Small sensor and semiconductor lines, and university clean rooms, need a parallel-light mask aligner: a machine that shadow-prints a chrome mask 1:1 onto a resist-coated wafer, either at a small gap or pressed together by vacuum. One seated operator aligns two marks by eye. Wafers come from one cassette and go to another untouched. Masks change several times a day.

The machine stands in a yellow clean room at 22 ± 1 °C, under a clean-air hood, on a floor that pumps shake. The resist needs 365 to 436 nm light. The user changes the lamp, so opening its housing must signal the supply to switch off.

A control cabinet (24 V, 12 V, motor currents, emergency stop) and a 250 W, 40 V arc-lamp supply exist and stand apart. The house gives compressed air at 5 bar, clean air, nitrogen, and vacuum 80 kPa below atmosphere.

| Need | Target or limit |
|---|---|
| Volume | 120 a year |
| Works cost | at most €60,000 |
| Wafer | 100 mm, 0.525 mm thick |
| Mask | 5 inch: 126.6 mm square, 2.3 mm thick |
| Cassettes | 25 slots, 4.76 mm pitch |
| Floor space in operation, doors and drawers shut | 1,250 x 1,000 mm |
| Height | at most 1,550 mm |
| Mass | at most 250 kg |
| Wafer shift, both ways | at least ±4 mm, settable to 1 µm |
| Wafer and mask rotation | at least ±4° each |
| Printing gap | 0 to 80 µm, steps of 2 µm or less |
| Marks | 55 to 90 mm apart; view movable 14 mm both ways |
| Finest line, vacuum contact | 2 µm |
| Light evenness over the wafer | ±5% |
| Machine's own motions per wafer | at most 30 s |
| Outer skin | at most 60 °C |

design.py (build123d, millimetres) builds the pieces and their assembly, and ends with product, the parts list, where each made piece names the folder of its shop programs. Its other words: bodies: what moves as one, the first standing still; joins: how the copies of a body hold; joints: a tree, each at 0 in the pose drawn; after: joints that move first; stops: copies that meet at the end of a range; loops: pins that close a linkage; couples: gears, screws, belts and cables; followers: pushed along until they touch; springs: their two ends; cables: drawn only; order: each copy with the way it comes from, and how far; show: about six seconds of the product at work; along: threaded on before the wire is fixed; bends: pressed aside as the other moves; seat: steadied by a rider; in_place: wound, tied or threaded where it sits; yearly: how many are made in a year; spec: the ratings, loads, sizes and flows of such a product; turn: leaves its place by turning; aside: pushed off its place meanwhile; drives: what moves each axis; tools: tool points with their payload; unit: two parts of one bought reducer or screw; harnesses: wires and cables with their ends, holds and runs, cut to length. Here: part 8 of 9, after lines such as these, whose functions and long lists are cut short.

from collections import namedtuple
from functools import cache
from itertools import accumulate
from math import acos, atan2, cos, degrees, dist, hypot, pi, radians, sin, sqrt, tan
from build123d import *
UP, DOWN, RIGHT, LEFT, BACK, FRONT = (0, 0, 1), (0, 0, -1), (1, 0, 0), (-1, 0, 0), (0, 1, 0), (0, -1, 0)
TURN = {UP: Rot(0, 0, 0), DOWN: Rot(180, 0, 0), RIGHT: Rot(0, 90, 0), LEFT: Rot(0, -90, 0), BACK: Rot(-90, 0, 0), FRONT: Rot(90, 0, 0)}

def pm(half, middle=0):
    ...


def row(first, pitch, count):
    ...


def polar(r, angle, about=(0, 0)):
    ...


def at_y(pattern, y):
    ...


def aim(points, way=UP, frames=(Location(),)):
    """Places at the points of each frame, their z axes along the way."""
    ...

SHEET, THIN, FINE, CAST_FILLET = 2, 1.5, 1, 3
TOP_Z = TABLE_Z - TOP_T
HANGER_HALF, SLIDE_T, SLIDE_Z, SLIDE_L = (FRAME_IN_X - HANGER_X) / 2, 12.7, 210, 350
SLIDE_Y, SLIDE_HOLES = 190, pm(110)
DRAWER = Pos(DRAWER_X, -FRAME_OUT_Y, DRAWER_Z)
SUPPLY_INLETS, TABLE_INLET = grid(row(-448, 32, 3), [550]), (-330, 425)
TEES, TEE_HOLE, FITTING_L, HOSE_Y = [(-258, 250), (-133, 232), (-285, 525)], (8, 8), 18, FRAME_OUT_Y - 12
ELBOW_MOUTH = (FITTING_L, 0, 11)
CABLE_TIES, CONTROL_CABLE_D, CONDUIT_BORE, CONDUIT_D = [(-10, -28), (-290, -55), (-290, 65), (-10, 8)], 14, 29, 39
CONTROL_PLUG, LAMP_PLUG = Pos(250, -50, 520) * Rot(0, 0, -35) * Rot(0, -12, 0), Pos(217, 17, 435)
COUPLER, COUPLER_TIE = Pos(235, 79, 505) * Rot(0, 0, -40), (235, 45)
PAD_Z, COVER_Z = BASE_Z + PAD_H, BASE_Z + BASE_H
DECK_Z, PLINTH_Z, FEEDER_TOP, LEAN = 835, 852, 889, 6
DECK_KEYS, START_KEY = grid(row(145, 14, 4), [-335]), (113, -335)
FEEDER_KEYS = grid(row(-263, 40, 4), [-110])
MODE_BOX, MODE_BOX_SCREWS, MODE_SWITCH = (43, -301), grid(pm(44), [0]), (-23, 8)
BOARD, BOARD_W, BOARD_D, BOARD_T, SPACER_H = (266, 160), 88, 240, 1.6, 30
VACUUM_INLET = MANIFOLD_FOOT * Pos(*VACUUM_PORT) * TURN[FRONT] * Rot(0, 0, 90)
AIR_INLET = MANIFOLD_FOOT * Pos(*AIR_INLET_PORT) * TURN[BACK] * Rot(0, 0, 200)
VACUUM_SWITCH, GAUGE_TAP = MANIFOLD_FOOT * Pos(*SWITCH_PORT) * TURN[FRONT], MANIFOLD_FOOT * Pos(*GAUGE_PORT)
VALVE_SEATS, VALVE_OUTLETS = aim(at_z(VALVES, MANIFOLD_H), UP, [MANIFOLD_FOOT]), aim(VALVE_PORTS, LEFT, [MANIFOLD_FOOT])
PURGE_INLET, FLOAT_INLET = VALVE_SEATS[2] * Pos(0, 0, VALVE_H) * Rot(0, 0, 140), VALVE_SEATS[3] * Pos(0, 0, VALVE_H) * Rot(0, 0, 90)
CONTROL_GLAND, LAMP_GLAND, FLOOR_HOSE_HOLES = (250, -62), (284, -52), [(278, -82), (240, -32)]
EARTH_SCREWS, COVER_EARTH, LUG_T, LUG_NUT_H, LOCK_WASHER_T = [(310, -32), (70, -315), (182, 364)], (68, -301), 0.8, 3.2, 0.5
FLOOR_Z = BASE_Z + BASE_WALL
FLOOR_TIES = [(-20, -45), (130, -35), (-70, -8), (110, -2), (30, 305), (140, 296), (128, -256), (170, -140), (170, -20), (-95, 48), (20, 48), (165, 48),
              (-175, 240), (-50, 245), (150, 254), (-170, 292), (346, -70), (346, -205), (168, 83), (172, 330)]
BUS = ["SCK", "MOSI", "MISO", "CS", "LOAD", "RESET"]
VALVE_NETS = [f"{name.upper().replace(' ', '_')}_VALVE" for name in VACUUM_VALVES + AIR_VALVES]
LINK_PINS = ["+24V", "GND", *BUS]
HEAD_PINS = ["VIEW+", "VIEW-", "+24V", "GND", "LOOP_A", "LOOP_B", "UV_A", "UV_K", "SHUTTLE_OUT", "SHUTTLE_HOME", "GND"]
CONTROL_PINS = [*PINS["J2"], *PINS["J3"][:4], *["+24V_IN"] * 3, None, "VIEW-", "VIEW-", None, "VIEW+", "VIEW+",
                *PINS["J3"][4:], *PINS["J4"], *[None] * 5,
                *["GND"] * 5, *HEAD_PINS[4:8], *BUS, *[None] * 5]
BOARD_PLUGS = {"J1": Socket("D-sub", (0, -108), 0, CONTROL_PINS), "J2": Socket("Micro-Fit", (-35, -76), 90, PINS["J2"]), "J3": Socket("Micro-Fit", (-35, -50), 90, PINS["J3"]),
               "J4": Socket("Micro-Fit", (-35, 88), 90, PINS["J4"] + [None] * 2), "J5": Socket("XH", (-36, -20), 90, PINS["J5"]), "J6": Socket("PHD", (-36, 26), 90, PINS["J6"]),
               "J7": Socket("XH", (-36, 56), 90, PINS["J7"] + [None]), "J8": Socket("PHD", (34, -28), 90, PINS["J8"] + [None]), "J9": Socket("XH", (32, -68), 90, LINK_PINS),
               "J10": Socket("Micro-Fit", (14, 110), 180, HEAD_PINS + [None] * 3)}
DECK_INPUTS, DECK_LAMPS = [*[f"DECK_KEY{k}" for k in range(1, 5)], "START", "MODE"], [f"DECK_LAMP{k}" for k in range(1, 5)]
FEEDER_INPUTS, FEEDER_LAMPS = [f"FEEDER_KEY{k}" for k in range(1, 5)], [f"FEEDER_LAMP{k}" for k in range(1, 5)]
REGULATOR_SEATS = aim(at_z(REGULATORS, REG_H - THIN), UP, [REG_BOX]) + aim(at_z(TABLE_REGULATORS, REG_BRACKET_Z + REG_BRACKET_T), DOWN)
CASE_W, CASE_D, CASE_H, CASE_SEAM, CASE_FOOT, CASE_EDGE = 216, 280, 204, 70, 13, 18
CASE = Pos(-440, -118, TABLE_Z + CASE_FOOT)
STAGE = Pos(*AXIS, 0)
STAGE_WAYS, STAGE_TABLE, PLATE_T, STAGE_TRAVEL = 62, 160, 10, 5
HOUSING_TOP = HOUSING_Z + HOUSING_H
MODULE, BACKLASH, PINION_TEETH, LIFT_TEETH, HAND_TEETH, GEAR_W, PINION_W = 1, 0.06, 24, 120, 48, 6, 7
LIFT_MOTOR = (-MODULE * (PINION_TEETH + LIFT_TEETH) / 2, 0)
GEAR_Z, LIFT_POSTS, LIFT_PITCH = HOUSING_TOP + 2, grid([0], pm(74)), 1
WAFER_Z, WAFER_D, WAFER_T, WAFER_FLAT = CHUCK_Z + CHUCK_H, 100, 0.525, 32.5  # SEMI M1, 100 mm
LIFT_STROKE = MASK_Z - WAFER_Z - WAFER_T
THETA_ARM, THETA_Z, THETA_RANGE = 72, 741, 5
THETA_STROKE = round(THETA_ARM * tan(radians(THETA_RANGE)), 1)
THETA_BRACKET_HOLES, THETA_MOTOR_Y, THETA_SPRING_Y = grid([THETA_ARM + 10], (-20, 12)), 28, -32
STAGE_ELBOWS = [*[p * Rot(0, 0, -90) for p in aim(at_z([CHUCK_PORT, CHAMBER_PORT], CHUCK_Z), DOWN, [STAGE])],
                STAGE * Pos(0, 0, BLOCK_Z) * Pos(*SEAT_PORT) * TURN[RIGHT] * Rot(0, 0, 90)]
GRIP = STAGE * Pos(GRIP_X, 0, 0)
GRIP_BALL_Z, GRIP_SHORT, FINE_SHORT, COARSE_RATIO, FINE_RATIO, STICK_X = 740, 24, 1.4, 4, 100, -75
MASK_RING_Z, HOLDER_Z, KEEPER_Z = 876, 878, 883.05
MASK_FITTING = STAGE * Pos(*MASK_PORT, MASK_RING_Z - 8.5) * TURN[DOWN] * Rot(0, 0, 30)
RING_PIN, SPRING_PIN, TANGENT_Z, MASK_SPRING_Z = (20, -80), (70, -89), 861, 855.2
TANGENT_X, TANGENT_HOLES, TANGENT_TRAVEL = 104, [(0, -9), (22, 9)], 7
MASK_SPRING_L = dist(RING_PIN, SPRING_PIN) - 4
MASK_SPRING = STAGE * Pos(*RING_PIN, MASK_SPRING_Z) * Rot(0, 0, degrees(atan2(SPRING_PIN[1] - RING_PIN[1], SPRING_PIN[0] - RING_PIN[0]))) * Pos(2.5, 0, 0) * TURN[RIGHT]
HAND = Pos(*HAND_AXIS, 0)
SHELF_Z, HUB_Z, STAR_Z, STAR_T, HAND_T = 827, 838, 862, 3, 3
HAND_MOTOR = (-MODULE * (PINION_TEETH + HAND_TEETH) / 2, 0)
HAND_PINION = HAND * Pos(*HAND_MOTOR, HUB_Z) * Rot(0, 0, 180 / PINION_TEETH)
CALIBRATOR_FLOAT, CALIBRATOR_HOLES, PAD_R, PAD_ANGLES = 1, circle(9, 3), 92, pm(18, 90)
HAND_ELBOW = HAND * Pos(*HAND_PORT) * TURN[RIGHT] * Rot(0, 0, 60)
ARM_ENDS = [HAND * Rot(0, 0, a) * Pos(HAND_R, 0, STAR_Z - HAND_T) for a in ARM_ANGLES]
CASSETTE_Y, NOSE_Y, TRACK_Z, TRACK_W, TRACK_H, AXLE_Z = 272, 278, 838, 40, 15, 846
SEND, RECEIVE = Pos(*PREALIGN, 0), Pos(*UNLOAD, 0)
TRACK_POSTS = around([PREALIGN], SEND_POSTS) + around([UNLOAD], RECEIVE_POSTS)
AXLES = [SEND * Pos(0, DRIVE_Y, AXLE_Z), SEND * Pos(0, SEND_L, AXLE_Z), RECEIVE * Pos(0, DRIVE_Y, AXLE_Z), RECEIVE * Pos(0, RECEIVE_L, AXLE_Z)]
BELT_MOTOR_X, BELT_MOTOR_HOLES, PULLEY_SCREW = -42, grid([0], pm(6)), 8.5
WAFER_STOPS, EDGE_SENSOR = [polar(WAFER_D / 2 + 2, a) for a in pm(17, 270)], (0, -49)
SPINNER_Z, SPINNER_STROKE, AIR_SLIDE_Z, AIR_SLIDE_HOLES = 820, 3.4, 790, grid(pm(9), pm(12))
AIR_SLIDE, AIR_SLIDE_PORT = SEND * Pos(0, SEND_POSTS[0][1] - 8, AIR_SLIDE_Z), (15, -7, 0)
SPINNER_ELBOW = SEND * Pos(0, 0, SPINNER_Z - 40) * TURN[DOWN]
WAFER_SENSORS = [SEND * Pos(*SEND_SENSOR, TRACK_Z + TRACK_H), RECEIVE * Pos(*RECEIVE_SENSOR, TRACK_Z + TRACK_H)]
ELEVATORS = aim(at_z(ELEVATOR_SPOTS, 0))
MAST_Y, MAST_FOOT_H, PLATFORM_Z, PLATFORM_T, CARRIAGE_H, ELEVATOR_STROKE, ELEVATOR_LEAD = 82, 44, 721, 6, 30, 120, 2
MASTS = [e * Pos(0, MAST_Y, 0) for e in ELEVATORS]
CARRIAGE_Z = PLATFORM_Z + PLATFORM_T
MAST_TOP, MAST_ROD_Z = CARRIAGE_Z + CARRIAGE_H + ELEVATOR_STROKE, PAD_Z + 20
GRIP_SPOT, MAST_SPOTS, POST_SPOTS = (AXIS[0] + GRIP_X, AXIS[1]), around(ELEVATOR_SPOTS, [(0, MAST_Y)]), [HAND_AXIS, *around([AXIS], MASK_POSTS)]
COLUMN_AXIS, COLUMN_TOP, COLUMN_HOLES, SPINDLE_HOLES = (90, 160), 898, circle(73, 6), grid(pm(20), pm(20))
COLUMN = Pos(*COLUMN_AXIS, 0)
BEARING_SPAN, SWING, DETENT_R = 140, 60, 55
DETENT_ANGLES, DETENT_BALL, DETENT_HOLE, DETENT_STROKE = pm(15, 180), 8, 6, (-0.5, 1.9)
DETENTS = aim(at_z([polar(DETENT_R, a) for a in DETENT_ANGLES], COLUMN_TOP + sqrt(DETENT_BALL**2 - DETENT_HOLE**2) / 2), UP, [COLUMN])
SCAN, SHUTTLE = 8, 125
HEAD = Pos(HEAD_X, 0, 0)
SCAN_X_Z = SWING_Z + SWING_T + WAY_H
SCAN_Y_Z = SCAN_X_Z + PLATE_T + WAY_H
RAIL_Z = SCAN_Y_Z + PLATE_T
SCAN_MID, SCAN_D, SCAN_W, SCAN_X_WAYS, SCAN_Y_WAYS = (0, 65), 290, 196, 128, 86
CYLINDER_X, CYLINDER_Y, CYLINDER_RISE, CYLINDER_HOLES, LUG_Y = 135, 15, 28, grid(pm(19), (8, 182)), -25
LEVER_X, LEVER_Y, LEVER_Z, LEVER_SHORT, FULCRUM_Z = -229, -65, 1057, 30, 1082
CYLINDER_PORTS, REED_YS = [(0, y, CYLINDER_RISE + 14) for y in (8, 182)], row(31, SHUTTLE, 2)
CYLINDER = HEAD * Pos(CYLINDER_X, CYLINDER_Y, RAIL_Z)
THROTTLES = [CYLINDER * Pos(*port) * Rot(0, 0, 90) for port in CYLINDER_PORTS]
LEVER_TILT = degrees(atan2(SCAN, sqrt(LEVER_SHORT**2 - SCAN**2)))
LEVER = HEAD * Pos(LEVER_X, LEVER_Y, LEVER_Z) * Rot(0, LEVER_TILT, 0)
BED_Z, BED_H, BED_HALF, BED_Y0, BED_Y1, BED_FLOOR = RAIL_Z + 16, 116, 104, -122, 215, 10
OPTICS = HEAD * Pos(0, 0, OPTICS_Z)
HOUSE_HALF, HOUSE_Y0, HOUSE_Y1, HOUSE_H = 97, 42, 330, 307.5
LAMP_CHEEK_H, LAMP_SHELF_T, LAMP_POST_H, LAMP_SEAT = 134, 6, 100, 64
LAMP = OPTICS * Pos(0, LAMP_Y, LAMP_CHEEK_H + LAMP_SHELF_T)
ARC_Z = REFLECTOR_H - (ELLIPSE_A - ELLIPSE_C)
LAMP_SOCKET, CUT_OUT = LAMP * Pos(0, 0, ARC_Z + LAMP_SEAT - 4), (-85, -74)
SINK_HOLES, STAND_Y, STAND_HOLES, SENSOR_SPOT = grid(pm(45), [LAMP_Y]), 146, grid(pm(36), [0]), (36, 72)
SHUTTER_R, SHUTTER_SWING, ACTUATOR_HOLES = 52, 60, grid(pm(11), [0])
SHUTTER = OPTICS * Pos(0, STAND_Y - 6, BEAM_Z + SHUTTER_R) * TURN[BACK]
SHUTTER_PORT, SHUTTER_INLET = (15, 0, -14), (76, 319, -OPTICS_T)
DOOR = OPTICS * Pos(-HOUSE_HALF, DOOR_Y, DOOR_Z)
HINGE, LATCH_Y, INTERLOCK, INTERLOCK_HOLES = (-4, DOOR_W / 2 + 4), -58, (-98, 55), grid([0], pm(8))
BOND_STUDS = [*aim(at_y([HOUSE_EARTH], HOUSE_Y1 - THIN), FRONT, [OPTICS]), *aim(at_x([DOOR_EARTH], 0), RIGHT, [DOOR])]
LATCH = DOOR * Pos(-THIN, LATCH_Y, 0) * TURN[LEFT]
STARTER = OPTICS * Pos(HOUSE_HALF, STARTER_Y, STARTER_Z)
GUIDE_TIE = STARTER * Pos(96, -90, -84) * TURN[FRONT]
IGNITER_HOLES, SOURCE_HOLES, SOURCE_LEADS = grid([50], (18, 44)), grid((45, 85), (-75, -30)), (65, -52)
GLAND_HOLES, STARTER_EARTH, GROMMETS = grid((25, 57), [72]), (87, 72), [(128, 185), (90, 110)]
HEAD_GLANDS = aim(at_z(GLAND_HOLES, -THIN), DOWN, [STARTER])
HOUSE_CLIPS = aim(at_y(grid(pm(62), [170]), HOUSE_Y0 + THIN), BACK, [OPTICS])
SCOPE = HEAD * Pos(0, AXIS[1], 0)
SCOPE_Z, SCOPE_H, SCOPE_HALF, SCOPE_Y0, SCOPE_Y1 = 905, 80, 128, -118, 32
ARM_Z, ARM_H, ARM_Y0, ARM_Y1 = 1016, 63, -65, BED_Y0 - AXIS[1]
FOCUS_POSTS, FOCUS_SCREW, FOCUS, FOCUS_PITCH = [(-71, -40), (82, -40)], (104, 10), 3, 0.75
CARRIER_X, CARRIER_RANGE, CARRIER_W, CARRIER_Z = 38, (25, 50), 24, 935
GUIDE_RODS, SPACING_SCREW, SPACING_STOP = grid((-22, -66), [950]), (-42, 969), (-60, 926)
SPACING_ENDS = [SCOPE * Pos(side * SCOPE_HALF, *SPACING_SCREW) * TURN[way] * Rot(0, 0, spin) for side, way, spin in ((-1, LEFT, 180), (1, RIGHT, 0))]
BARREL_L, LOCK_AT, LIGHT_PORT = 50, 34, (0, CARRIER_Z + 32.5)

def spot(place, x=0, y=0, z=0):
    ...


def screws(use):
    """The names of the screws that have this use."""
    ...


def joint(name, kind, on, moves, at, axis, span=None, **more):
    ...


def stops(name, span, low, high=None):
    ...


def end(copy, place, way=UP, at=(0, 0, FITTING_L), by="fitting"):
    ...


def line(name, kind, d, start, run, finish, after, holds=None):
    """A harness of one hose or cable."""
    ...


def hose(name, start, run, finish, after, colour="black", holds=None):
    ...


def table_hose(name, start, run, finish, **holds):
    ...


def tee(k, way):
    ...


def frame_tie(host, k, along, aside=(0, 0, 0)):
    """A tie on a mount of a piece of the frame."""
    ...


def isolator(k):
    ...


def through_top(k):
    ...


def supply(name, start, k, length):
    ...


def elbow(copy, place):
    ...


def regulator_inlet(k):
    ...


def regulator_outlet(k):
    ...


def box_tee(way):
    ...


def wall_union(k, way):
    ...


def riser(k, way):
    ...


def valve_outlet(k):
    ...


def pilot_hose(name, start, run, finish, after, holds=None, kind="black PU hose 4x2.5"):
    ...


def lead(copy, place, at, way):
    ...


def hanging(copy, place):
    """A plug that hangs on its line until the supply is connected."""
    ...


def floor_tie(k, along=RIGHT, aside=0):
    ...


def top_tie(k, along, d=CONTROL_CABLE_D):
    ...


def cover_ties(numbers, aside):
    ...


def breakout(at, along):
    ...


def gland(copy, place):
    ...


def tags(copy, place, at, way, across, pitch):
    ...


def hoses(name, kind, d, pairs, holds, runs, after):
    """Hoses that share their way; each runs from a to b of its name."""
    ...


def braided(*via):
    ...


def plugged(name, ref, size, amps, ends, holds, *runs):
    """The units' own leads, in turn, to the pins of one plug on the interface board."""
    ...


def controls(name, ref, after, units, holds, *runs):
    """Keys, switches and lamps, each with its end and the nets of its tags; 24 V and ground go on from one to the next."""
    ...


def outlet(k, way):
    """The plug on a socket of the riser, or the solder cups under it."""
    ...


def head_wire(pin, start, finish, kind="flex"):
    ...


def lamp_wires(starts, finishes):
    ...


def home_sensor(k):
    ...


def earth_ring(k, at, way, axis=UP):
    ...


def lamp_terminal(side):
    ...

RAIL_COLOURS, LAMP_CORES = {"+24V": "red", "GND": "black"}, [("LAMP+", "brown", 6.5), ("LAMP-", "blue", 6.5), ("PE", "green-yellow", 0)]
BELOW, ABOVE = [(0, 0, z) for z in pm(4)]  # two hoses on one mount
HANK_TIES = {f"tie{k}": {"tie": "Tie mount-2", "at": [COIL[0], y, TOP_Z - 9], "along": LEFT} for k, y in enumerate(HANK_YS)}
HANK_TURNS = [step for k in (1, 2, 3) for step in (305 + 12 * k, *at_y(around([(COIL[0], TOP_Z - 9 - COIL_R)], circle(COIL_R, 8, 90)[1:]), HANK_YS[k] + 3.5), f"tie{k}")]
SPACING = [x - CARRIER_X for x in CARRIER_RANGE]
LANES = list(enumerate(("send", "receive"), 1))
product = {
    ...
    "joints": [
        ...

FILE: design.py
        joint("levelling", "ball", "lift block", "chuck", spot(STAGE, z=WAFER_Z), UP, {"tilt": pm(0.5), "lean": pm(0.5), "turn": pm(0.5)}, lifts_off=True, holds_by="load"),  # the work tilts it, then vacuum locks the seat
        joint("mask knob", "screw", "frame", "mask knob", spot(STAGE, TANGENT_X, RING_PIN[1], TANGENT_Z), RIGHT, pm(360 * TANGENT_TRAVEL), pitch=1),
        joint("mask theta", "hinge", "frame", "mask ring", spot(STAGE, z=MASK_RING_Z), UP, pm(THETA_RANGE)),
        joint("hand", "hinge", "frame", "hand", spot(HAND, z=HUB_Z + 12), UP, [-60, 180]),
        joint("calibrator", "slide", "hand", "calibrator", spot(ARM_ENDS[1], z=HAND_T + 2), UP, [0, CALIBRATOR_FLOAT], holds_by="load"),  # it also tips a little
        joint("hand motor", "hinge", "frame", "hand rotor", spot(HAND_PINION), UP),
        joint("spinner lift", "slide", "frame", "spinner carriage", spot(SEND, 0, 28, AIR_SLIDE_Z), UP, [0, SPINNER_STROKE]),
        joint("spinner", "hinge", "spinner carriage", "spinner", spot(SEND, z=SPINNER_Z), UP),
        *[joint(f"{lane} elevator", "slide", "frame", f"{lane} platform", spot(MASTS[k - 1], z=CARRIAGE_Z), UP, [-1, ELEVATOR_STROKE]) for k, lane in LANES],
        *[joint(f"{lane} screw", "hinge", "frame", f"{lane} screw", spot(MASTS[k - 1], z=MAST_ROD_Z), UP) for k, lane in LANES],
        *[joint(f"{lane} belts", "hinge", "frame", f"{lane} drive", spot(AXLES[2 * k - 2]), RIGHT) for k, lane in LANES],
        *[joint(f"{lane} idler", "hinge", "frame", f"{lane} idler", spot(AXLES[2 * k - 1]), RIGHT) for k, lane in LANES],
        joint("swing", "hinge", "frame", "swing table", spot(COLUMN, z=COLUMN_TOP), UP, [0, SWING], holds_by=["Detent nose-1", "Column-1"]),
        *[joint(f"detent {k}", "slide", "swing table", f"detent nose {k}", spot(place), UP, DETENT_STROKE) for k, place in enumerate(DETENTS, 1)],
        joint("scan x", "slide", "swing table", "scan x plate", spot(HEAD, *SCAN_MID, SCAN_X_Z), RIGHT, [0, 2 * SCAN]),
        joint("scan y", "slide", "scan x plate", "scan y plate", spot(HEAD, *SCAN_MID, SCAN_Y_Z), BACK, pm(SCAN)),
        joint("scan lever", "ball", "scan y plate", "scan lever", spot(LEVER), UP, {"tilt": [-2 * LEVER_TILT, 0], "lean": pm(LEVER_TILT), "turn": pm(1)}, holds_by=["Lever race-1", "Lever ball-1"]),  # it also spins idly all round
        joint("shuttle", "slide", "scan y plate", "head", spot(HEAD, 0, 120, BED_Z), FRONT, [0, SHUTTLE]),
        joint("shutter", "hinge", "head", "shutter", spot(SHUTTER), BACK, [0, SHUTTER_SWING]),
        joint("focus knob", "hinge", "head", "focus knob", spot(SCOPE, *FOCUS_SCREW, ARM_Z), UP, pm(360 * FOCUS / FOCUS_PITCH)),
        joint("focus", "slide", "head", "microscope", spot(SCOPE, 0, FOCUS_POSTS[0][1], ARM_Z), UP, pm(FOCUS)),
        joint("left knob", "hinge", "microscope", "left knob", spot(SPACING_ENDS[0]), LEFT, [-360 * x for x in reversed(SPACING)]),
        joint("right knob", "hinge", "microscope", "right knob", spot(SPACING_ENDS[1]), RIGHT, [-360 * x for x in reversed(SPACING)]),
        joint("left objective", "slide", "microscope", "left objective", spot(SCOPE, -CARRIER_X, *GUIDE_RODS[0]), LEFT, SPACING),
        joint("right objective", "slide", "microscope", "right objective", spot(SCOPE, CARRIER_X, *GUIDE_RODS[0]), RIGHT, SPACING),
        joint("lamp door", "hinge", "head", "lamp door", spot(DOOR, *HINGE), DOWN, [0, 100], after={"latch": 90}, holds_by="hand"),
        joint("latch", "hinge", "lamp door", "latch", spot(LATCH), LEFT),  # stops inside the unit allow a quarter turn
        *[joint(f"regulator {k}", "hinge", "frame", f"regulator knob {k}", spot(seat), UP) for k, seat in enumerate(REGULATOR_SEATS, 1)],  # stops inside the unit end its few turns
        joint("drawer", "slide", "frame", "drawer", spot(DRAWER, 0, SLIDE_Y, SLIDE_Z), FRONT, [0, 280], comes_out=True),
        joint("case lid", "slide", "frame", "case lid", spot(CASE, z=CASE_SEAM), UP, [0, 80], loose=True),  # its four latches are opened first
    ],
    "stops": [
        *stops("wafer x", pm(STAGE_TRAVEL), ["X table-1", "X stop pin-1"]),
        *stops("wafer y", pm(STAGE_TRAVEL), ["Y table-1", "Y stop pin-1"]),
        *stops("theta drive", pm(THETA_STROKE), ["Theta rod-1", "Theta actuator-1"]),
        *stops("lift", [-1, LIFT_STROKE], ["Lift nut-1", "Lift gear-1"], ["Wafer-1", "Mask-1"]),
        *stops("mask knob", pm(360 * TANGENT_TRAVEL), ["Tangent screw-1", "Tangent block-1"], ["Tangent clip-1", "Tangent block-1"]),
        *stops("calibrator", [0, CALIBRATOR_FLOAT], ["Shoulder screw-1", "Hand star-1"], ["Calibrator-1", "Hand star-1"]),
        *stops("spinner lift", [0, SPINNER_STROKE], ["Spinner slide table-1", "Spinner slide-1"]),
        *[s for k, lane in LANES for s in stops(f"{lane} elevator", [-1, ELEVATOR_STROKE], [f"Platform-{k}", f"Mast foot-{k}"], [f"Elevator carriage-{k}", f"Mast cap-{k}"])],
        *stops("swing", [0, SWING], ["Swing stop pin-1", "Column-1"]),
        *[s for k in (1, 2) for s in stops(f"detent {k}", DETENT_STROKE, [f"Detent nose-{k}", f"Swing detent-{k}"])],
        *stops("scan x", [0, 2 * SCAN], ["Scan X plate-1", "Scan X stop pin-1"]),
        *stops("scan y", pm(SCAN), ["Scan Y plate-1", "Scan Y stop pin-1"]),
        *stops("shuttle", [0, SHUTTLE], ["Shuttle dog-1", "Scan Y plate-1"]),
        *stops("focus", pm(FOCUS), [screws("focus stop")[0], "Focus bush-1"], ["Focus post-1", "Focus bush-1"]),
        *stops("left objective", SPACING, ["Objective carrier-1", "Prism mount-1"], ["Objective carrier-1", "Spacing stop-1"]),
        *stops("right objective", SPACING, ["Objective carrier-2", "Prism mount-1"], ["Objective carrier-2", "Spacing stop-2"]),
        *stops("lamp door", [0], ["Lamp door-1", "Lamphouse front-1"]),
        *stops("drawer", [0], ["Drawer front-1", "Drawer hanger-1"]),
    ],
    "loops": [
        {"type": "slot", "between": ["y table", "grip"], "at": spot(GRIP, z=GRIP_BALL_Z), "axis": RIGHT, "along": UP},
        {"type": "slot", "between": ["swing table", "scan lever"], "at": spot(LEVER, z=LEVER_SHORT), "axis": RIGHT, "along": UP},
    ],
    "couples": [
        {"follows": "feed screw", "drive": "lift", "ratio": -360 / LIFT_PITCH, "between": ["Feed screw-1", "Lift nut-1"]},
        {"follows": "lift motor", "drive": "feed screw", "ratio": -LIFT_TEETH / PINION_TEETH, "between": ["Pinion-1", "Lift gear-1"]},
        {"follows": "hand motor", "drive": "hand", "ratio": -HAND_TEETH / PINION_TEETH, "between": ["Pinion-2", "Hand hub-1"]},
        *[{"follows": f"{lane} screw", "drive": f"{lane} elevator", "ratio": -360 / ELEVATOR_LEAD, "between": [f"Elevator screw-{k}", f"Elevator nut-{k}"], "unit": True} for k, lane in LANES],
        *[{"follows": f"{lane} idler", "drive": f"{lane} belts", "between": [f"Pulley-{3 * k}", f"Drive pulley-{k}"], "belt": f"{lane.capitalize()} belt-1"} for k, lane in LANES],
        {"follows": "focus", "drive": "focus knob", "ratio": -FOCUS_PITCH / 360, "between": ["Focus nut-1", "Focus screw-1"]},
        {"follows": "left objective", "drive": "left knob", "ratio": -1 / 360, "between": ["Objective carrier-1", "Spacing screw-1"]},
        {"follows": "right objective", "drive": "right knob", "ratio": -1 / 360, "between": ["Objective carrier-2", "Spacing screw-2"]},
    ],
    "followers": [
        {"joint": "wafer theta", "between": ["Lift housing-1", "Theta rod-1"], "toward": 1},
        {"joint": "mask theta", "between": ["Ring pin-1", "Tangent screw-1"], "toward": 1},
        *[{"joint": f"detent {k}", "between": [f"Detent nose-{k}", "Column-1"], "toward": -1} for k in (1, 2)],
    ],
    "bends": [["Interlock leaf-1", "Lamp door-1"]],
    "springs": [
        {"copy": "Theta spring-1", "from": ["y table", spot(STAGE, THETA_ARM, THETA_SPRING_Y, THETA_Z)], "to": ["theta table", spot(STAGE, THETA_ARM, -4, THETA_Z)]},
        {"copy": "Mask spring-1", "from": ["mask ring", spot(MASK_SPRING)], "to": ["frame", spot(MASK_SPRING, z=MASK_SPRING_L)]},
    ],
    "drives": [
        {"joint": "lift", "by": ["Lift motor-1", "Lift motor shaft-1"], "rated": 400, "peak": 800, "speed": 4, "brake": False},
        {"joint": "theta drive", "by": ["Theta actuator-1", "Theta rod-1"], "rated": 60, "peak": 90, "speed": 5, "brake": False},
        {"joint": "hand", "by": ["Hand motor-1", "Hand motor shaft-1"], "rated": 0.4, "peak": 0.5, "speed": 120, "brake": False},
        {"joint": "spinner lift", "by": ["Spinner slide-1", "Spinner slide table-1"], "rated": 14, "peak": 14, "speed": 50, "brake": False},
        {"joint": "spinner", "by": ["Spinner motor-1", "Spinner shaft-1"], "rated": 0.04, "peak": 0.06, "speed": 360, "brake": False},
        *[{"joint": f"{lane} elevator", "by": [f"Elevator motor-{k}", f"Elevator screw-{k}"], "rated": 100, "peak": 180, "speed": 20, "brake": False} for k, lane in LANES],
        *[{"joint": f"{lane} belts", "by": [f"Belt motor-{k}", f"Belt motor shaft-{k}"], "rated": 0.04, "peak": 0.1, "speed": 540, "brake": False} for k, lane in LANES],
        {"joint": "shuttle", "by": ["Shuttle cylinder-1", "Shuttle rod-1"], "rated": 90, "peak": 105, "speed": 120, "brake": False},
        {"joint": "shutter", "by": ["Shutter actuator-1", "Shutter shaft-1"], "rated": 0.15, "peak": 0.15, "speed": 600, "brake": False},
    ],
    "tools": [
        {"on": "Chuck-1", "at": spot(STAGE, z=WAFER_Z), "payload_kg": 0.02},
        {"on": "Wafer hand-2", "at": spot(ARM_ENDS[2]), "payload_kg": 0.02},
        *[{"on": f"Platform-{k}", "at": spot(ELEVATORS[k - 1], z=CARRIAGE_Z), "payload_kg": 0.75} for k, lane in LANES],
    ],
    # Supplies, from the control box and the lamp supply that stand apart:
    #   control plug: 24 V 2 A for valves, sensors, fan, lamps and both boards; the motors' phases; 12 V 4.2 A for the viewing lamp
    #   lamp plug: 40 V 6.5 A (110 V open circuit) and earth, by the lamp terminal to the igniter and the mercury lamp
    # Over one serial bus the control box switches the ten valves, the lamps, the counter and the display, and reads the sensors and keys.
    # Air 3.4 bar, clean air 2.5 bar and nitrogen 1 bar come by the supply inlets and the regulators; vacuum by the red hose.
    # A branch of the air goes down to the table's two regulators; they are set, one for the front and one for the rear pair of isolators, to about 2 bar, where the top floats level.
    "harnesses": [
        line("Light guide", "black light guide cable", 14, end("Light port-1", SCOPE * Pos(SCOPE_HALF, *LIGHT_PORT), BACK, (40, 18, 42)),
             [240, [205, -50, 1000], [212, 30, 1012], "tie", 380, [238, 5, 1145], [232, -75, 1105], [210, -50, 1045]],
             end("Viewing lamp-1", STARTER, FRONT, (73, -90, -102)), "Light port-1", {"tie": {"tie": "Guide clip-1", "at": spot(GUIDE_TIE, 6, 0, 13), "along": [0.28, 0, 0.96]}}),
        supply("Air supply", regulator_inlet(2), 1, 505),
        supply("Clean air supply", regulator_inlet(1), 2, 500),
        supply("Nitrogen supply", regulator_inlet(3), 3, 495),
        hose("Air to the table", box_tee(LEFT), [545, [-492, 240, 722], [-470, 205, 712], [-430, 186, 697], *through_top(4), [-385, 215, 572], [-335, 290, 580], [-292, 375, 585]], tee(3, UP), "@cover"),
        hose("Air to the tee", regulator_outlet(2), [89], box_tee(BACK), "Regulator nut-1"),
        hose("Air to the base", box_tee(RIGHT), [115], wall_union(3, UP), "@cover"),
        hose("Clean air to the base", regulator_outlet(1), [245, [-455, 195, 760], [-400, 226, 700]], wall_union(2, UP), "@cover"),
        hose("Nitrogen to the base", regulator_outlet(3), [180, [-385, 185, 730]], wall_union(1, UP), "@cover"),
        hoses("Manifold feeds", "black PU hose 6x4", 6,
              {gas: (wall_union(k, DOWN), elbow(f"Supply elbow-{4 - k}", place)) for k, gas, place in ((1, "nitrogen", PURGE_INLET), (2, "clean air", FLOAT_INLET), (3, "air", AIR_INLET))},
              {f"t{k}": {**floor_tie(k), "at": [*FLOOR_TIES[k - 1], FLOOR_Z + 13]} for k in (13, 14, 15)},
              [["nitrogen a", 130, [-240, 222, 686], "t13"], ["clean air a", 125, "t13"], ["air a", 125, "t13"],
               ["t13", 145, [-125, 242, 705], "t14", 205, [30, 257, 684], [95, 260, 684], "t15"],
               ["t15", 215, [200, 264, 703], [235, 296, 700], [290, 297, 700], "air b"],
               ["t15", 315, [196, 250, 708], [215, 236, 760], [275, 228, 790], [335, 200, 762], "clean air b"],
               ["t15", 268, [184, 244, 700], [200, 220, 745], [250, 188, 778], [300, 154, 762], "nitrogen b"]], "Supply elbow-2"),
        hose("Vacuum supply", elbow("Vacuum fitting-1", VACUUM_INLET),
             [530, [348, 20, 745], [322, -55, 745], [284, -80, 712], [*FLOOR_HOSE_HOLES[0], 670], [268, -85, 608], [200, -80, 590], "tie0", *HANK_TURNS, 100, [25, -84, 602]],
             {"by": "open", "at": [10, -90, 545], "out": UP}, "Lamp terminal-1", "red", HANK_TIES),
        pilot_hose("Vacuum gauge hose", end("Valve fitting-11", GAUGE_TAP), [370, [338, 42, 762], [285, 5, 745], [243, -28, 705], [*FLOOR_HOSE_HOLES[1], 665], [238, -26, 615], "tie", 130, [235, 76, 585]],
                   hanging("Air coupler-1", COUPLER), "Air coupler-1", {"tie": {"tie": "Tie mount-3", "at": [*COUPLER_TIE, TOP_Z - 9], "along": BACK}}),
        hoses("Stage hoses", "black PU hose 4x2.5", 4,
              {"chuck": (elbow("Hose elbow-1", STAGE_ELBOWS[0]), valve_outlet(1)), "mask": (end("Mask fitting-1", MASK_FITTING), valve_outlet(2)),
               "chamber": (elbow("Hose elbow-2", STAGE_ELBOWS[1]), valve_outlet(3)), "seat": (elbow("Hose elbow-3", STAGE_ELBOWS[2]), valve_outlet(4))},
              {"post": {"tie": "Mask post-2", "at": [*polar(19, 135, POST_SPOTS[2]), 755], "along": DOWN}, "t12": floor_tie(12, (0.6, 0.8, 0))},
              [["chuck a", 175, [84, -95, 826], [112, -58, 812], "post"], ["mask a", 210, [120, -160, 805], [150, -135, 790], [138, -98, 805], "post"],
               ["chamber a", 170, [70, -50, 824], [112, -36, 806], "post"], ["seat a", 140, [98, -100, 802], [122, -72, 796], "post"],
               ["post", 158, [145, -42, 718], [151, 19, 705], "t12"],
               *[["t12", length, [198, 80 + 6 * k, 701], [250, 84 + 17 * k, 688], f"{name} b"] for k, (name, length) in enumerate((("chuck", 170), ("mask", 175), ("chamber", 185), ("seat", 195)))]],
              "Lamp terminal-1"),
        hoses("Feeder hoses", "black PU hose 4x2.5", 4,
              {"hands": (elbow("Hose elbow-4", HAND_ELBOW), valve_outlet(5)), "spinner": (elbow("Hose elbow-5", SPINNER_ELBOW), valve_outlet(6)),
               "lift": (end("Actuator fitting-1", AIR_SLIDE * Pos(*AIR_SLIDE_PORT) * TURN[RIGHT]), valve_outlet(7))},
              {"t10": floor_tie(10, aside=4), "t11": floor_tie(11, aside=4), "t19": floor_tie(19, (0.6, 0.8, 0), 4)},
              [["spinner a", 265, [-150, -105, 760], [-145, -20, 720], [-135, 42, 704], "t10"], ["lift a", 240, [-150, -72, 780], [-152, -10, 725], [-137, 48, 706], "t10"], ["t10", 120, "t11"],
               ["hands a", 210, [-52, -15, 765], [-35, 35, 712], "t11"], ["t11", 160, [115, 60, 681], "t19"],
               *[["t19", length, [198, 132 + 7 * k, 701], [245, 150 + 19 * k, 688], f"{name} b"] for k, (name, length) in enumerate((("hands", 185), ("spinner", 195), ("lift", 210)))]],
              "Lamp terminal-1"),
        table_hose("Front regulator feed", tee(3, LEFT), [92, [-335, 378, 527]], regulator_inlet(4)),
        table_hose("Rear regulator feed", tee(3, RIGHT), [168, "left", 251, "right", 172, [250, 385, 529]], regulator_inlet(5),
                   left=frame_tie("Rear panel-1", 4, RIGHT), right=frame_tie("Rear panel-1", 5, RIGHT, ABOVE)),
        table_hose("Front isolator feed", regulator_outlet(4), [185, [-275, 310, 575], [-250, 314, 586], [-224, 320, 555], "rail", 224], tee(1, UP), rail=frame_tie("Upper rear rail-1", 1, DOWN)),
        table_hose("Rear isolator feed", regulator_outlet(5), [228, [315, 385, 520], "panel", 340, [-40, 375, 530], [-108, 332, 525], "rail", 237], tee(2, UP),
                   panel=frame_tie("Rear panel-1", 5, LEFT, BELOW), rail=frame_tie("Upper rear rail-1", 2, DOWN)),
        table_hose("Left front isolator", tee(1, LEFT), [110, "panel", 320, [-445, 355, 252], [-460, 250, 298], "post", 210, [-462, 20, 415], "rail", 138, [-480, -48, 535]], isolator(1),
                   panel=frame_tie("Rear panel-1", 1, LEFT, ABOVE), post=frame_tie("Frame post-1", 1, (0, -0.9, 0.4)), rail=frame_tie("Upper side rail-1", 1, (0, -0.4, 0.9))),
        table_hose("Right front isolator", tee(1, RIGHT),
                   [263, [-133, 384, 248], "left", 221, "right", 400, [345, 378, 242], [445, 280, 228], "post", 322, [462, 40, 262], [462, 8, 350], "rail", 172, [470, 0, 525], [500, -50, 548]], isolator(3),
                   left=frame_tie("Rear panel-1", 2, RIGHT, ABOVE), right=frame_tie("Rear panel-1", 3, RIGHT, ABOVE), post=frame_tie("Frame post-2", 1, FRONT), rail=frame_tie("Upper side rail-2", 1, UP)),
        table_hose("Left rear isolator", tee(2, LEFT), [236, [-258, 392, 226], "panel", 325, [-445, 365, 232], [-470, 310, 235], [-505, 215, 260], "post", 172, [-490, 186, 395], [-463, 165, 425], "rail",
                                                        140, [-472, 135, 525], [-502, 158, 547]], isolator(2),
                   panel=frame_tie("Rear panel-1", 1, LEFT, BELOW), post=frame_tie("Frame post-1", 2, UP), rail=frame_tie("Upper side rail-1", 2, (0, -0.4, 0.9))),
        table_hose("Right rear isolator", tee(2, RIGHT), [136, "left", 221, "right", 114, "sill", 465, [440, 290, 218], [460, 180, 245], [462, 140, 310], "rail", 132, [472, 138, 525], [502, 160, 547]], isolator(4),
                   left=frame_tie("Rear panel-1", 2, RIGHT, BELOW), right=frame_tie("Rear panel-1", 3, RIGHT, BELOW), sill=frame_tie("Rear rail-1", 1, (0.9, -0.4, 0)), rail=frame_tie("Upper side rail-2", 2, UP)),
        table_hose("Spare air hose", end("Table inlet-1", aim(at_y([TABLE_INLET], HOSE_Y), DOWN)[0]), [315, [-330, 360, 300], [-345, 322, 220]], {"by": "open", "at": [-384, 322, 128], "out": [0.3, 0, 0.95]}),
        {"name": "Control cable", "after": screws("board")[0],
         "ends": {"board": {"board": "Interface board-1", "ref": "J1"}, "plug": {**hanging("Control plug-1", CONTROL_PLUG), "by": "D-sub 50"}},
         "holds": {"gland": gland("Control gland-1", Pos(*CONTROL_GLAND, PAD_Z)), "out": top_tie(1, LEFT, CONDUIT_D), "front": top_tie(2, LEFT, CONDUIT_D),
                   "rear": top_tie(3, RIGHT), "back": top_tie(4, RIGHT)},
         "runs": [["board", 290, [264, 35, 790], [258, -5, 806], [252, -46, 788], "gland", 350, [248, -61, 630], [190, -55, 580], [80, -40, 590], "out"],
                  {"via": ["out", 292, [-150, -45, 565], "front"], "cover": f"grey conduit {CONDUIT_BORE}"},
                  ["front", 215, [-360, 5, 600], "rear", 298, [-160, 35, 578], "back", 318, [110, 0, 590], [200, -32, 600], [236, -44, 570], "plug"]],
         "cables": [{"kind": "grey 50x0.25 cable", "d": CONTROL_CABLE_D, "from": "board", "to": "plug",
                     "cores": [[net, str(pin), str(k), "white 0.5 mm2" if "VIEW" in net else "white", 2.1 if "VIEW" in net else 0.02 if net in BUS + HEAD_PINS[4:8] else 1.2 if "_" in net[1:] else 0.5]
                               for k, (pin, net) in enumerate([(pin, net) for pin, net in enumerate(CONTROL_PINS, 1) if net], 1)]}]},
        {"name": "Lamp cable", "after": "Lamp plug-1",
         "ends": {"plug": {**hanging("Lamp plug-1", LAMP_PLUG), "by": "M23 4"}, "jacket": {"by": "strip", "at": [*LAMP_GLAND, PAD_Z + 34], "along": UP}, "strip": lamp_terminal(FRONT),
                  "earth": earth_ring(1, (*EARTH_SCREWS[0], PAD_Z), FRONT)},
         "holds": {"gland": gland("Lamp gland-1", Pos(*LAMP_GLAND, PAD_Z))},
         "runs": [["plug", 300, [219, 12, 520], [258, -30, 595], [282, -51, 645], "gland", 19, "jacket"], ["jacket", 75, [284, -46, 724], [281, -34, 705], "strip"],
                  ["jacket", 100, [296, -62, 726], [310, -70, 695], "earth"]],
         "cables": [{"kind": "grey 3x1.5 cable", "d": 9, "from": "plug", "to": "jacket", "cores": [[net, str(k), str(k), *core] for k, (net, *core) in enumerate(LAMP_CORES, 1)]}],
         "wires": [[net, f"jacket.{k}", to, f"1.5 mm2 {colour}", amps] for k, ((net, colour, amps), to) in enumerate(zip(LAMP_CORES, ("strip.1", "strip.2", "earth.1")), 1)]},
        {"name": "Door earth", "after": "Lug nut-6",
         "ends": {"house": earth_ring(6, spot(BOND_STUDS[0], z=LUG_NUT_H), UP, FRONT), "door": earth_ring(7, spot(BOND_STUDS[1], z=LUG_NUT_H), UP, RIGHT)},
         "runs": [["house", 125, spot(OPTICS, -62, 312, 210), spot(OPTICS, -74, 296, 228), spot(OPTICS, -86, 284, 210), "door"]], "wires": [["PE", "house.1", "door.1", "1.5 mm2 silicone green-yellow"]]},
        {"name": "Cover earth", "after": screws("board")[0], "ends": {"base": earth_ring(2, (*EARTH_SCREWS[1], PAD_Z), RIGHT), "cover": earth_ring(4, (*COVER_EARTH, DECK_Z - SHEET), RIGHT, DOWN)},
         "runs": [["base", 270, [135, -315, 700], [150, -308, 760], [115, -301, 815], "cover"]], "wires": [["PE", "base.1", "cover.1", "1.5 mm2 green-yellow"]]},
        *[pilot_hose(f"{name} feed", valve_outlet(k + 7), [length, [240, 192 + 17 * k, 690], [200, 190 + 12 * k, 704], [172, 228 + 6 * k, 735], [140, 290, 790]], riser(k, DOWN), "Lamp terminal-1")
          for k, name, length in ((1, "Shuttle out", 365), (2, "Shuttle back", 355), (3, "Shutter", 360))],
        pilot_hose("Shuttle out hose", riser(1, UP), [195, [115, 300, 985]], end("Throttle-2", THROTTLES[1], RIGHT, ELBOW_MOUTH), "Throttle-2"),
        pilot_hose("Shuttle back hose", riser(2, UP), [270, [150, 300, 985], [180, 220, 1000], "tie", 105], end("Throttle-1", THROTTLES[0], RIGHT, ELBOW_MOUTH), "Throttle-2",
                   {"tie": {"tie": "Shuttle cylinder-1", "at": spot(HEAD, CYLINDER_X + 11, CYLINDER_Y + 125, RAIL_Z + CYLINDER_RISE + 8), "along": BACK}}),
        pilot_hose("Shutter hose", riser(3, UP), [280, [135, 375, 960], [105, 405, 985], [85, 365, 1010]], end("Shutter union-1", OPTICS * Pos(*SHUTTER_INLET) * TURN[DOWN]), "@illuminator"),
        pilot_hose("Shutter tube", end("Shutter union-1", OPTICS * Pos(*SHUTTER_INLET), UP, (0, 0, 9)), [310, spot(OPTICS, 74, 295, 28), spot(OPTICS, 72, 210, 7), spot(OPTICS, 72, 140, 45)],
                   end("Actuator fitting-2", SHUTTER * Pos(*SHUTTER_PORT) * TURN[RIGHT]), "Light sensor-1", kind="white PTFE hose 4x2.5"),
        {"name": "Lamp feed", "after": "Lamp terminal-1", "ends": {"strip": lamp_terminal(BACK), "earth": earth_ring(3, (*EARTH_SCREWS[2], PAD_Z), LEFT), "outlet": outlet(1, DOWN)},
         "holds": {"t20": floor_tie(20, LEFT, -4), "y": breakout([118, 334, 735], (-0.6, 0, 0.8))},
         "runs": [braided("strip", 420, [268, 42, 688], [232, 48, 692], [212, 72, 712], [210, 160, 714], [208, 290, 714], [202, 326, 708], "t20", 85, [140, 334, 700], "y", 155, "outlet"),
                  ["earth", 90, [140, 352, 700], "y"]],
         "wires": lamp_wires(["strip.1", "strip.2", "earth.1"], ["outlet.1", "outlet.2", "outlet.4"])},
        {"name": "Signal feed", "after": screws("board")[0], "ends": {"board": {"board": "Interface board-1", "ref": "J10"}, "outlet": outlet(0, DOWN)}, "holds": {"t20": floor_tie(20, LEFT, 5)},
         "runs": [braided("board", 175, [272, 280, 750], [235, 315, 725], [202, 324, 706], "t20", 240, [135, 322, 700], [85, 316, 790], "outlet")],
         "wires": [head_wire(pin, f"board.{pin}", f"outlet.{pin}") for pin in range(1, len(HEAD_PINS) + 1)]},
        {"name": "Head lamp", "after": screws("lamphouse")[-1],
         "ends": {"plug": {**outlet(1, UP), "fitted_in_place": True}, "igniter": lead("Igniter-1", STARTER, (62, 35, 70), UP), "earth": earth_ring(5, spot(STARTER, *STARTER_EARTH, LUG_NUT_H), FRONT)},
         "holds": {"gland": gland("Head gland-1", HEAD_GLANDS[1]), "y": breakout(spot(STARTER, *GLAND_HOLES[1], 30), UP)},
         "runs": [braided("plug", 360, [78, 356, 1010], [125, 372, 1030], [172, 320, 1000], [180, 245, 1040], "gland", 47, "y"),
                  ["y", 110, spot(STARTER, 60, 62, 90), "igniter"], ["y", 125, spot(STARTER, 75, 68, 52), spot(STARTER, 88, 48, 36), spot(STARTER, 88, 36, 14), "earth"]],
         "wires": lamp_wires(["plug.1", "plug.2", "plug.4"], ["igniter.1", "igniter.2", "earth.1"])},
        {"name": "Lamp leads", "after": screws("lamphouse")[-1],
         "ends": {"igniter": lead("Igniter-1", STARTER, (42, -8, 70), UP), "cathode": end("Lamp socket-1", LAMP_SOCKET, FRONT, (0, -27, 25), "ferrule"),
                  "anode": {"on": "Mercury lamp-1", "by": "ring M4", "at": spot(LAMP, z=ARC_Z - LAMP_SEAT), "out": (0.6, -0.8, 0), "row": DOWN}},
         "holds": {"y": breakout(spot(OPTICS, 78, *GROMMETS[0]), LEFT)},
         "runs": [["igniter", 105, spot(OPTICS, 130, 135, 175), spot(OPTICS, HOUSE_HALF, *GROMMETS[0]), "y"], ["y", 175, spot(LAMP, 45, -100, 75), spot(LAMP, 8, -62, 135), "cathode"],
                  {"via": ["y", 168, spot(LAMP, 62, -108, 30), spot(LAMP, 62, -92, -14), spot(LAMP, 30, -40, -14), "anode"], "dressed": True}],
         "wires": lamp_wires(["igniter.1", "igniter.2"], ["anode.1", "cathode.1"])},
        {"name": "Head signals", "after": screws("lamphouse")[-1],
         "ends": {"plug": {**outlet(0, UP), "fitted_in_place": True}, "viewing": end("Viewing lamp-1", STARTER, UP, (*SOURCE_LEADS, -THIN), "ferrule"), "fan": tags("Fan-1", STARTER, (15, -10, 170), FRONT, RIGHT, 5),
                  "sensor": tags("Light sensor-1", OPTICS * Pos(*SENSOR_SPOT, 0), (-10, 0, 30), RIGHT, BACK, 4), "door": tags("Door interlock-1", DOOR * Pos(THIN, *INTERLOCK), (5, 0, -14), DOWN, BACK, 9),
                  "heat": tags("Thermal cut-out-1", LAMP, (*CUT_OUT, 12), UP, BACK, 9),
                  "out": lead("Shuttle cylinder-1", CYLINDER, (13, REED_YS[0] + 10, CYLINDER_RISE - 3), BACK), "home": lead("Shuttle cylinder-1", CYLINDER, (13, REED_YS[1] - 10, CYLINDER_RISE - 3), FRONT)},
         "holds": {"gland": gland("Signal gland-1", HEAD_GLANDS[0]), "y": breakout(spot(STARTER, 12, 0, 45), FRONT), "barrel": {"tie": "Shuttle cylinder-1", "at": spot(CYLINDER, 14, 100, CYLINDER_RISE - 2), "along": BACK},
                   **{f"c{k}": {"tie": f"Guide clip-{k}", "at": spot(clip, z=9), "along": LEFT} for k, clip in enumerate(HOUSE_CLIPS, 2)}},
         "runs": [braided("plug", 315, [76, 322, 1000], [112, 330, 1020], [148, 295, 1000], [150, 240, 1045], "gland", 130, spot(STARTER, 22, 70, 28), spot(STARTER, 11, 48, 45), "y"),
                  ["y", 105, spot(STARTER, 30, -35, 40), "viewing"], ["y", 190, spot(STARTER, 24, -50, 80), spot(STARTER, 20, -48, 150), "fan"],
                  {"via": ["y", 185, *[spot(OPTICS, x, *GROMMETS[1]) for x in row(HOUSE_HALF + 15, -15, 3)], spot(OPTICS, 84, 54, 165), "c3"], "dressed": True}, ["c3", 126, "c2"],
                  ["c3", 180, spot(OPTICS, 45, 58, 150), spot(OPTICS, 62, 70, 50), "sensor"], ["c2", 130, spot(OPTICS, -86, 85, 190), "door"], ["c2", 150, spot(OPTICS, -86, 110, 182), "heat"],
                  braided("plug", 330, [85, 300, 975], [150, 285, 970], [188, 215, 975], "barrel"), ["barrel", 65, "out"], ["barrel", 65, "home"]],
         "wires": [*[head_wire(pin, f"plug.{pin}", to, "silicone") for pin, to in enumerate(("viewing.1", "viewing.2", "fan.1", "fan.2", "door.1", "heat.1", "sensor.1", "sensor.2", "out.1", "home.1", "home.2"), 1)],
                   head_wire(11, "home.2", "out.2", "silicone"), ["LOOP", "door.2", "heat.2", "AWG24 silicone white", 0.1]]},
        plugged("Stage motors", "J2", "AWG24 flex", 1.2,
                [lead("Lift motor-1", STAGE * Pos(*LIFT_MOTOR, HOUSING_TOP), (-21, 0, -30), LEFT), lead("Theta actuator-1", STAGE * Pos(THETA_ARM, THETA_MOTOR_Y, THETA_Z), (-9, 32, 0), BACK)],
                {"t1": floor_tie(1), "t2": floor_tie(2)},
                braided("lift", 235, [-105, -130, 712], [-108, -65, 695], [-70, -42, 684], "t1", 151.5, "t2", 250, [195, -36, 708], [212, 20, 735], [220, 70, 760], "board"),
                braided("theta", 145, [80, -60, 725], [85, -38, 692], "t2")),
        plugged("Feeder motors", "J3", "AWG24 flex", 1.2,
                [lead("Hand motor-1", HAND * Pos(*HAND_MOTOR, SHELF_Z), (0, 21, -28), BACK), lead("Spinner motor-1", SEND * Pos(0, 0, SPINNER_Z), (14, 0, -26), RIGHT),
                 *[lead(f"Belt motor-{k}", AXLES[2 * k - 2], (BELT_MOTOR_X - 36, 0, -8), DOWN) for k, lane in LANES]],
                {"t3": floor_tie(3), "t4": floor_tie(4)},
                braided("t3", 183, "t4", 245, [175, 12, 715], [200, 65, 745], [220, 102, 762], "board"),
                ["hand", 165, [-115, -20, 760], [-108, -10, 700], "t3"], ["spinner", 235, [-155, -105, 775], [-135, -30, 708], "t3"],
                ["send_belt", 380, [-270, -110, 760], [-230, -25, 715], [-130, -8, 703], "t3"], ["receive_belt", 205, [-128, 20, 750], [-110, -4, 700], "t3"]),
        plugged("Elevator motors", "J4", "AWG24 flex", 1.2, [lead(f"Elevator motor-{k}", MASTS[k - 1], (0, -21, PAD_Z + 10), FRONT) for k, lane in LANES],
                {f"t{k}": floor_tie(k, aside=-4) for k in (5, 6, 16)},
                braided("send_mast", 75, [-200, 300, 684], "t16", 210, [-130, 292, 701], [-95, 294, 688], [-50, 297, 679], "t5", 113, "t6", 170, [195, 288, 712], [222, 262, 755], "board"),
                ["receive_mast", 100, [-30, 306, 683], "t5"]),
        plugged("Stage sensors", "J5", "AWG26 flex", 0.02, [home_sensor(1), home_sensor(2)], {"t7": floor_tie(7), "t8": floor_tie(8, BACK), "t9": floor_tie(9, BACK)},
                ["lift_home", 145, [48, -232, 720], [62, -258, 712], [90, -268, 690], "t7"], ["theta_home", 120, [95, -235, 728], [98, -258, 700], "t7"],
                braided("t7", 165, [178, -240, 680], [184, -190, 680], "t8", 130, [184, -78, 680], "t9", 230, [178, 20, 722], [200, 100, 730], [220, 134, 745], "board")),

        plugged("Feeder sensors", "J6", "AWG26 flex", 0.02,
                [home_sensor(3), lead("Edge sensor-1", SEND * Pos(*EDGE_SENSOR, TRACK_Z + TRACK_H), (0, 0, -30), DOWN),
                 *[lead(f"Wafer sensor-{k}", WAFER_SENSORS[k - 1], (0, 0, -30), DOWN) for k, lane in LANES]],
                {"post": {"tie": "Track post-1", "at": [TRACK_POSTS[0][0] - 21, TRACK_POSTS[0][1], 740], "along": DOWN}, "t10": floor_tie(10, aside=-5), "t11": floor_tie(11, aside=-5),
                 "t19": floor_tie(19, (0.6, 0.8, 0), -5)},
                ["hand_home", 195, [-85, -35, 770], [-120, 15, 715], "t10"], ["edge", 155, [-222, -150, 790], [-230, -90, 775], "post", 225, [-205, -10, 700], [-135, 36, 702], "t10"],
                ["send_wafer", 210, [-190, 68, 750], [-140, 46, 712], "t10"], ["receive_wafer", 185, [-42, 58, 740], [-15, 45, 695], "t11"],
                braided("t10", 120, "t11", 170, [120, 50, 680], "t19", 165, [195, 125, 715], [218, 175, 742], "board")),
        plugged("Elevator sensors", "J7", "AWG26 flex", 0.02, [home_sensor(4), home_sensor(5)], {f"t{k}": floor_tie(k, aside=4) for k in (5, 6)},
                ["send_home", 235, [-164, 326, 682], [-130, 312, 700], [-60, 310, 678], "t5"], ["receive_home", 70, [-8, 324, 682], "t5"],
                braided("t5", 113, "t6", 190, [190, 296, 720], [208, 255, 735], [222, 222, 742], "board")),
        plugged("Valves", "J8", "AWG26", 0.075,
                [*[lead(f"Valve-{k}", seat, (-8.5, 0, 34), LEFT) for k, seat in enumerate(VALVE_SEATS, 1)], lead("Vacuum switch-1", VACUUM_SWITCH, (0, 0, 24), UP)], {},
                *[{"via": [net.lower(), round(30 + hypot(25, seat.position.Y - BOARD[1] - BOARD_PLUGS["J8"].at[1])), "board"], "cover": "twisted"} for net, seat in zip(VALVE_NETS, VALVE_SEATS)],
                ["vacuum", 165, [328, 18, 700], [322, 45, 722], [316, 105, 726], "board"]),
        {"name": "Cover link", "after": screws("board")[0], "ends": {"base": {"board": "Interface board-1", "ref": "J9"}, "cover": {"board": "Display board-1", "ref": "J1"}},
         "holds": {f"t{k}": floor_tie(k, FRONT) for k in (17, 18)},
         "runs": [braided("base", 250, [312, 78, 752], [362, 40, 745], [362, -25, 705], "t17", 137, "t18", 290, [346, -255, 703], [330, -310, 705], [340, -325, 760], "cover")],
         "wires": [[net, f"base.{k}", f"cover.{k}", f"AWG24 {RAIL_COLOURS.get(net, 'white')}", 0.5 if net in RAIL_COLOURS else 0.01] for k, net in enumerate(LINK_PINS, 1)]},
        controls("Deck keys", "J2", screws("mode box")[0],
                 {**{f"key{k}": (tags(f"Deck key-{k}", Pos(*DECK_KEYS[k - 1], DECK_Z), (0, 0, -16), DOWN, BACK, 3.5), [DECK_INPUTS[k - 1], "GND", "+24V", DECK_LAMPS[k - 1]]) for k in (4, 3, 2, 1)},
                  "start": (tags("Start key-1", Pos(*START_KEY, DECK_Z), (0, 0, -16), DOWN, BACK, 7), ["START", "GND"]),
                  "mode": (tags("Mode switch-1", Pos(*MODE_BOX, DECK_Z), (MODE_SWITCH[0], -2, MODE_SWITCH[1]), BACK, RIGHT, 4.7), ["MODE", "GND"])},
                 {**cover_ties([1], -8), "y": breakout([205, -345, 792], LEFT)},
                 braided("board", 130, [325, -345, 815], [275, -352, 822], "c1", 55, "y"),
                 *[["y", length, unit] for unit, length in (("key4", 36), ("key3", 50), ("key2", 65), ("key1", 80), ("start", 110))],
                 ["y", 235, [90, -322, 795], [46, -303, 820], [41, -299, 840], [28, -292, 843], "mode"]),
        controls("Feeder keys", "J3", screws("mode box")[0],
                 {f"key{k}": (tags(f"Feeder key-{k}", Pos(*at, FEEDER_TOP), (0, 9, -10), BACK, RIGHT, 5), [FEEDER_INPUTS[k - 1], "GND", "+24V", FEEDER_LAMPS[k - 1]]) for k, at in enumerate(FEEDER_KEYS, 1)},
                 {**cover_ties(range(1, 8), -1), "y": breakout([-282, -80, 878], RIGHT)},
                 braided("board", 85, [290, -356, 816], "c1", 116, "c2", 116, "c3", 116, "c4", 116, "c5", 125, [-280, -352, 815], "c6", 130, [-290, -262, 822], [-289, -245, 848], "c7", 130, [-299, -110, 874], "y"),
                 *[["y", length, f"key{k}"] for k, length in enumerate((30, 75, 120, 165), 1)]),
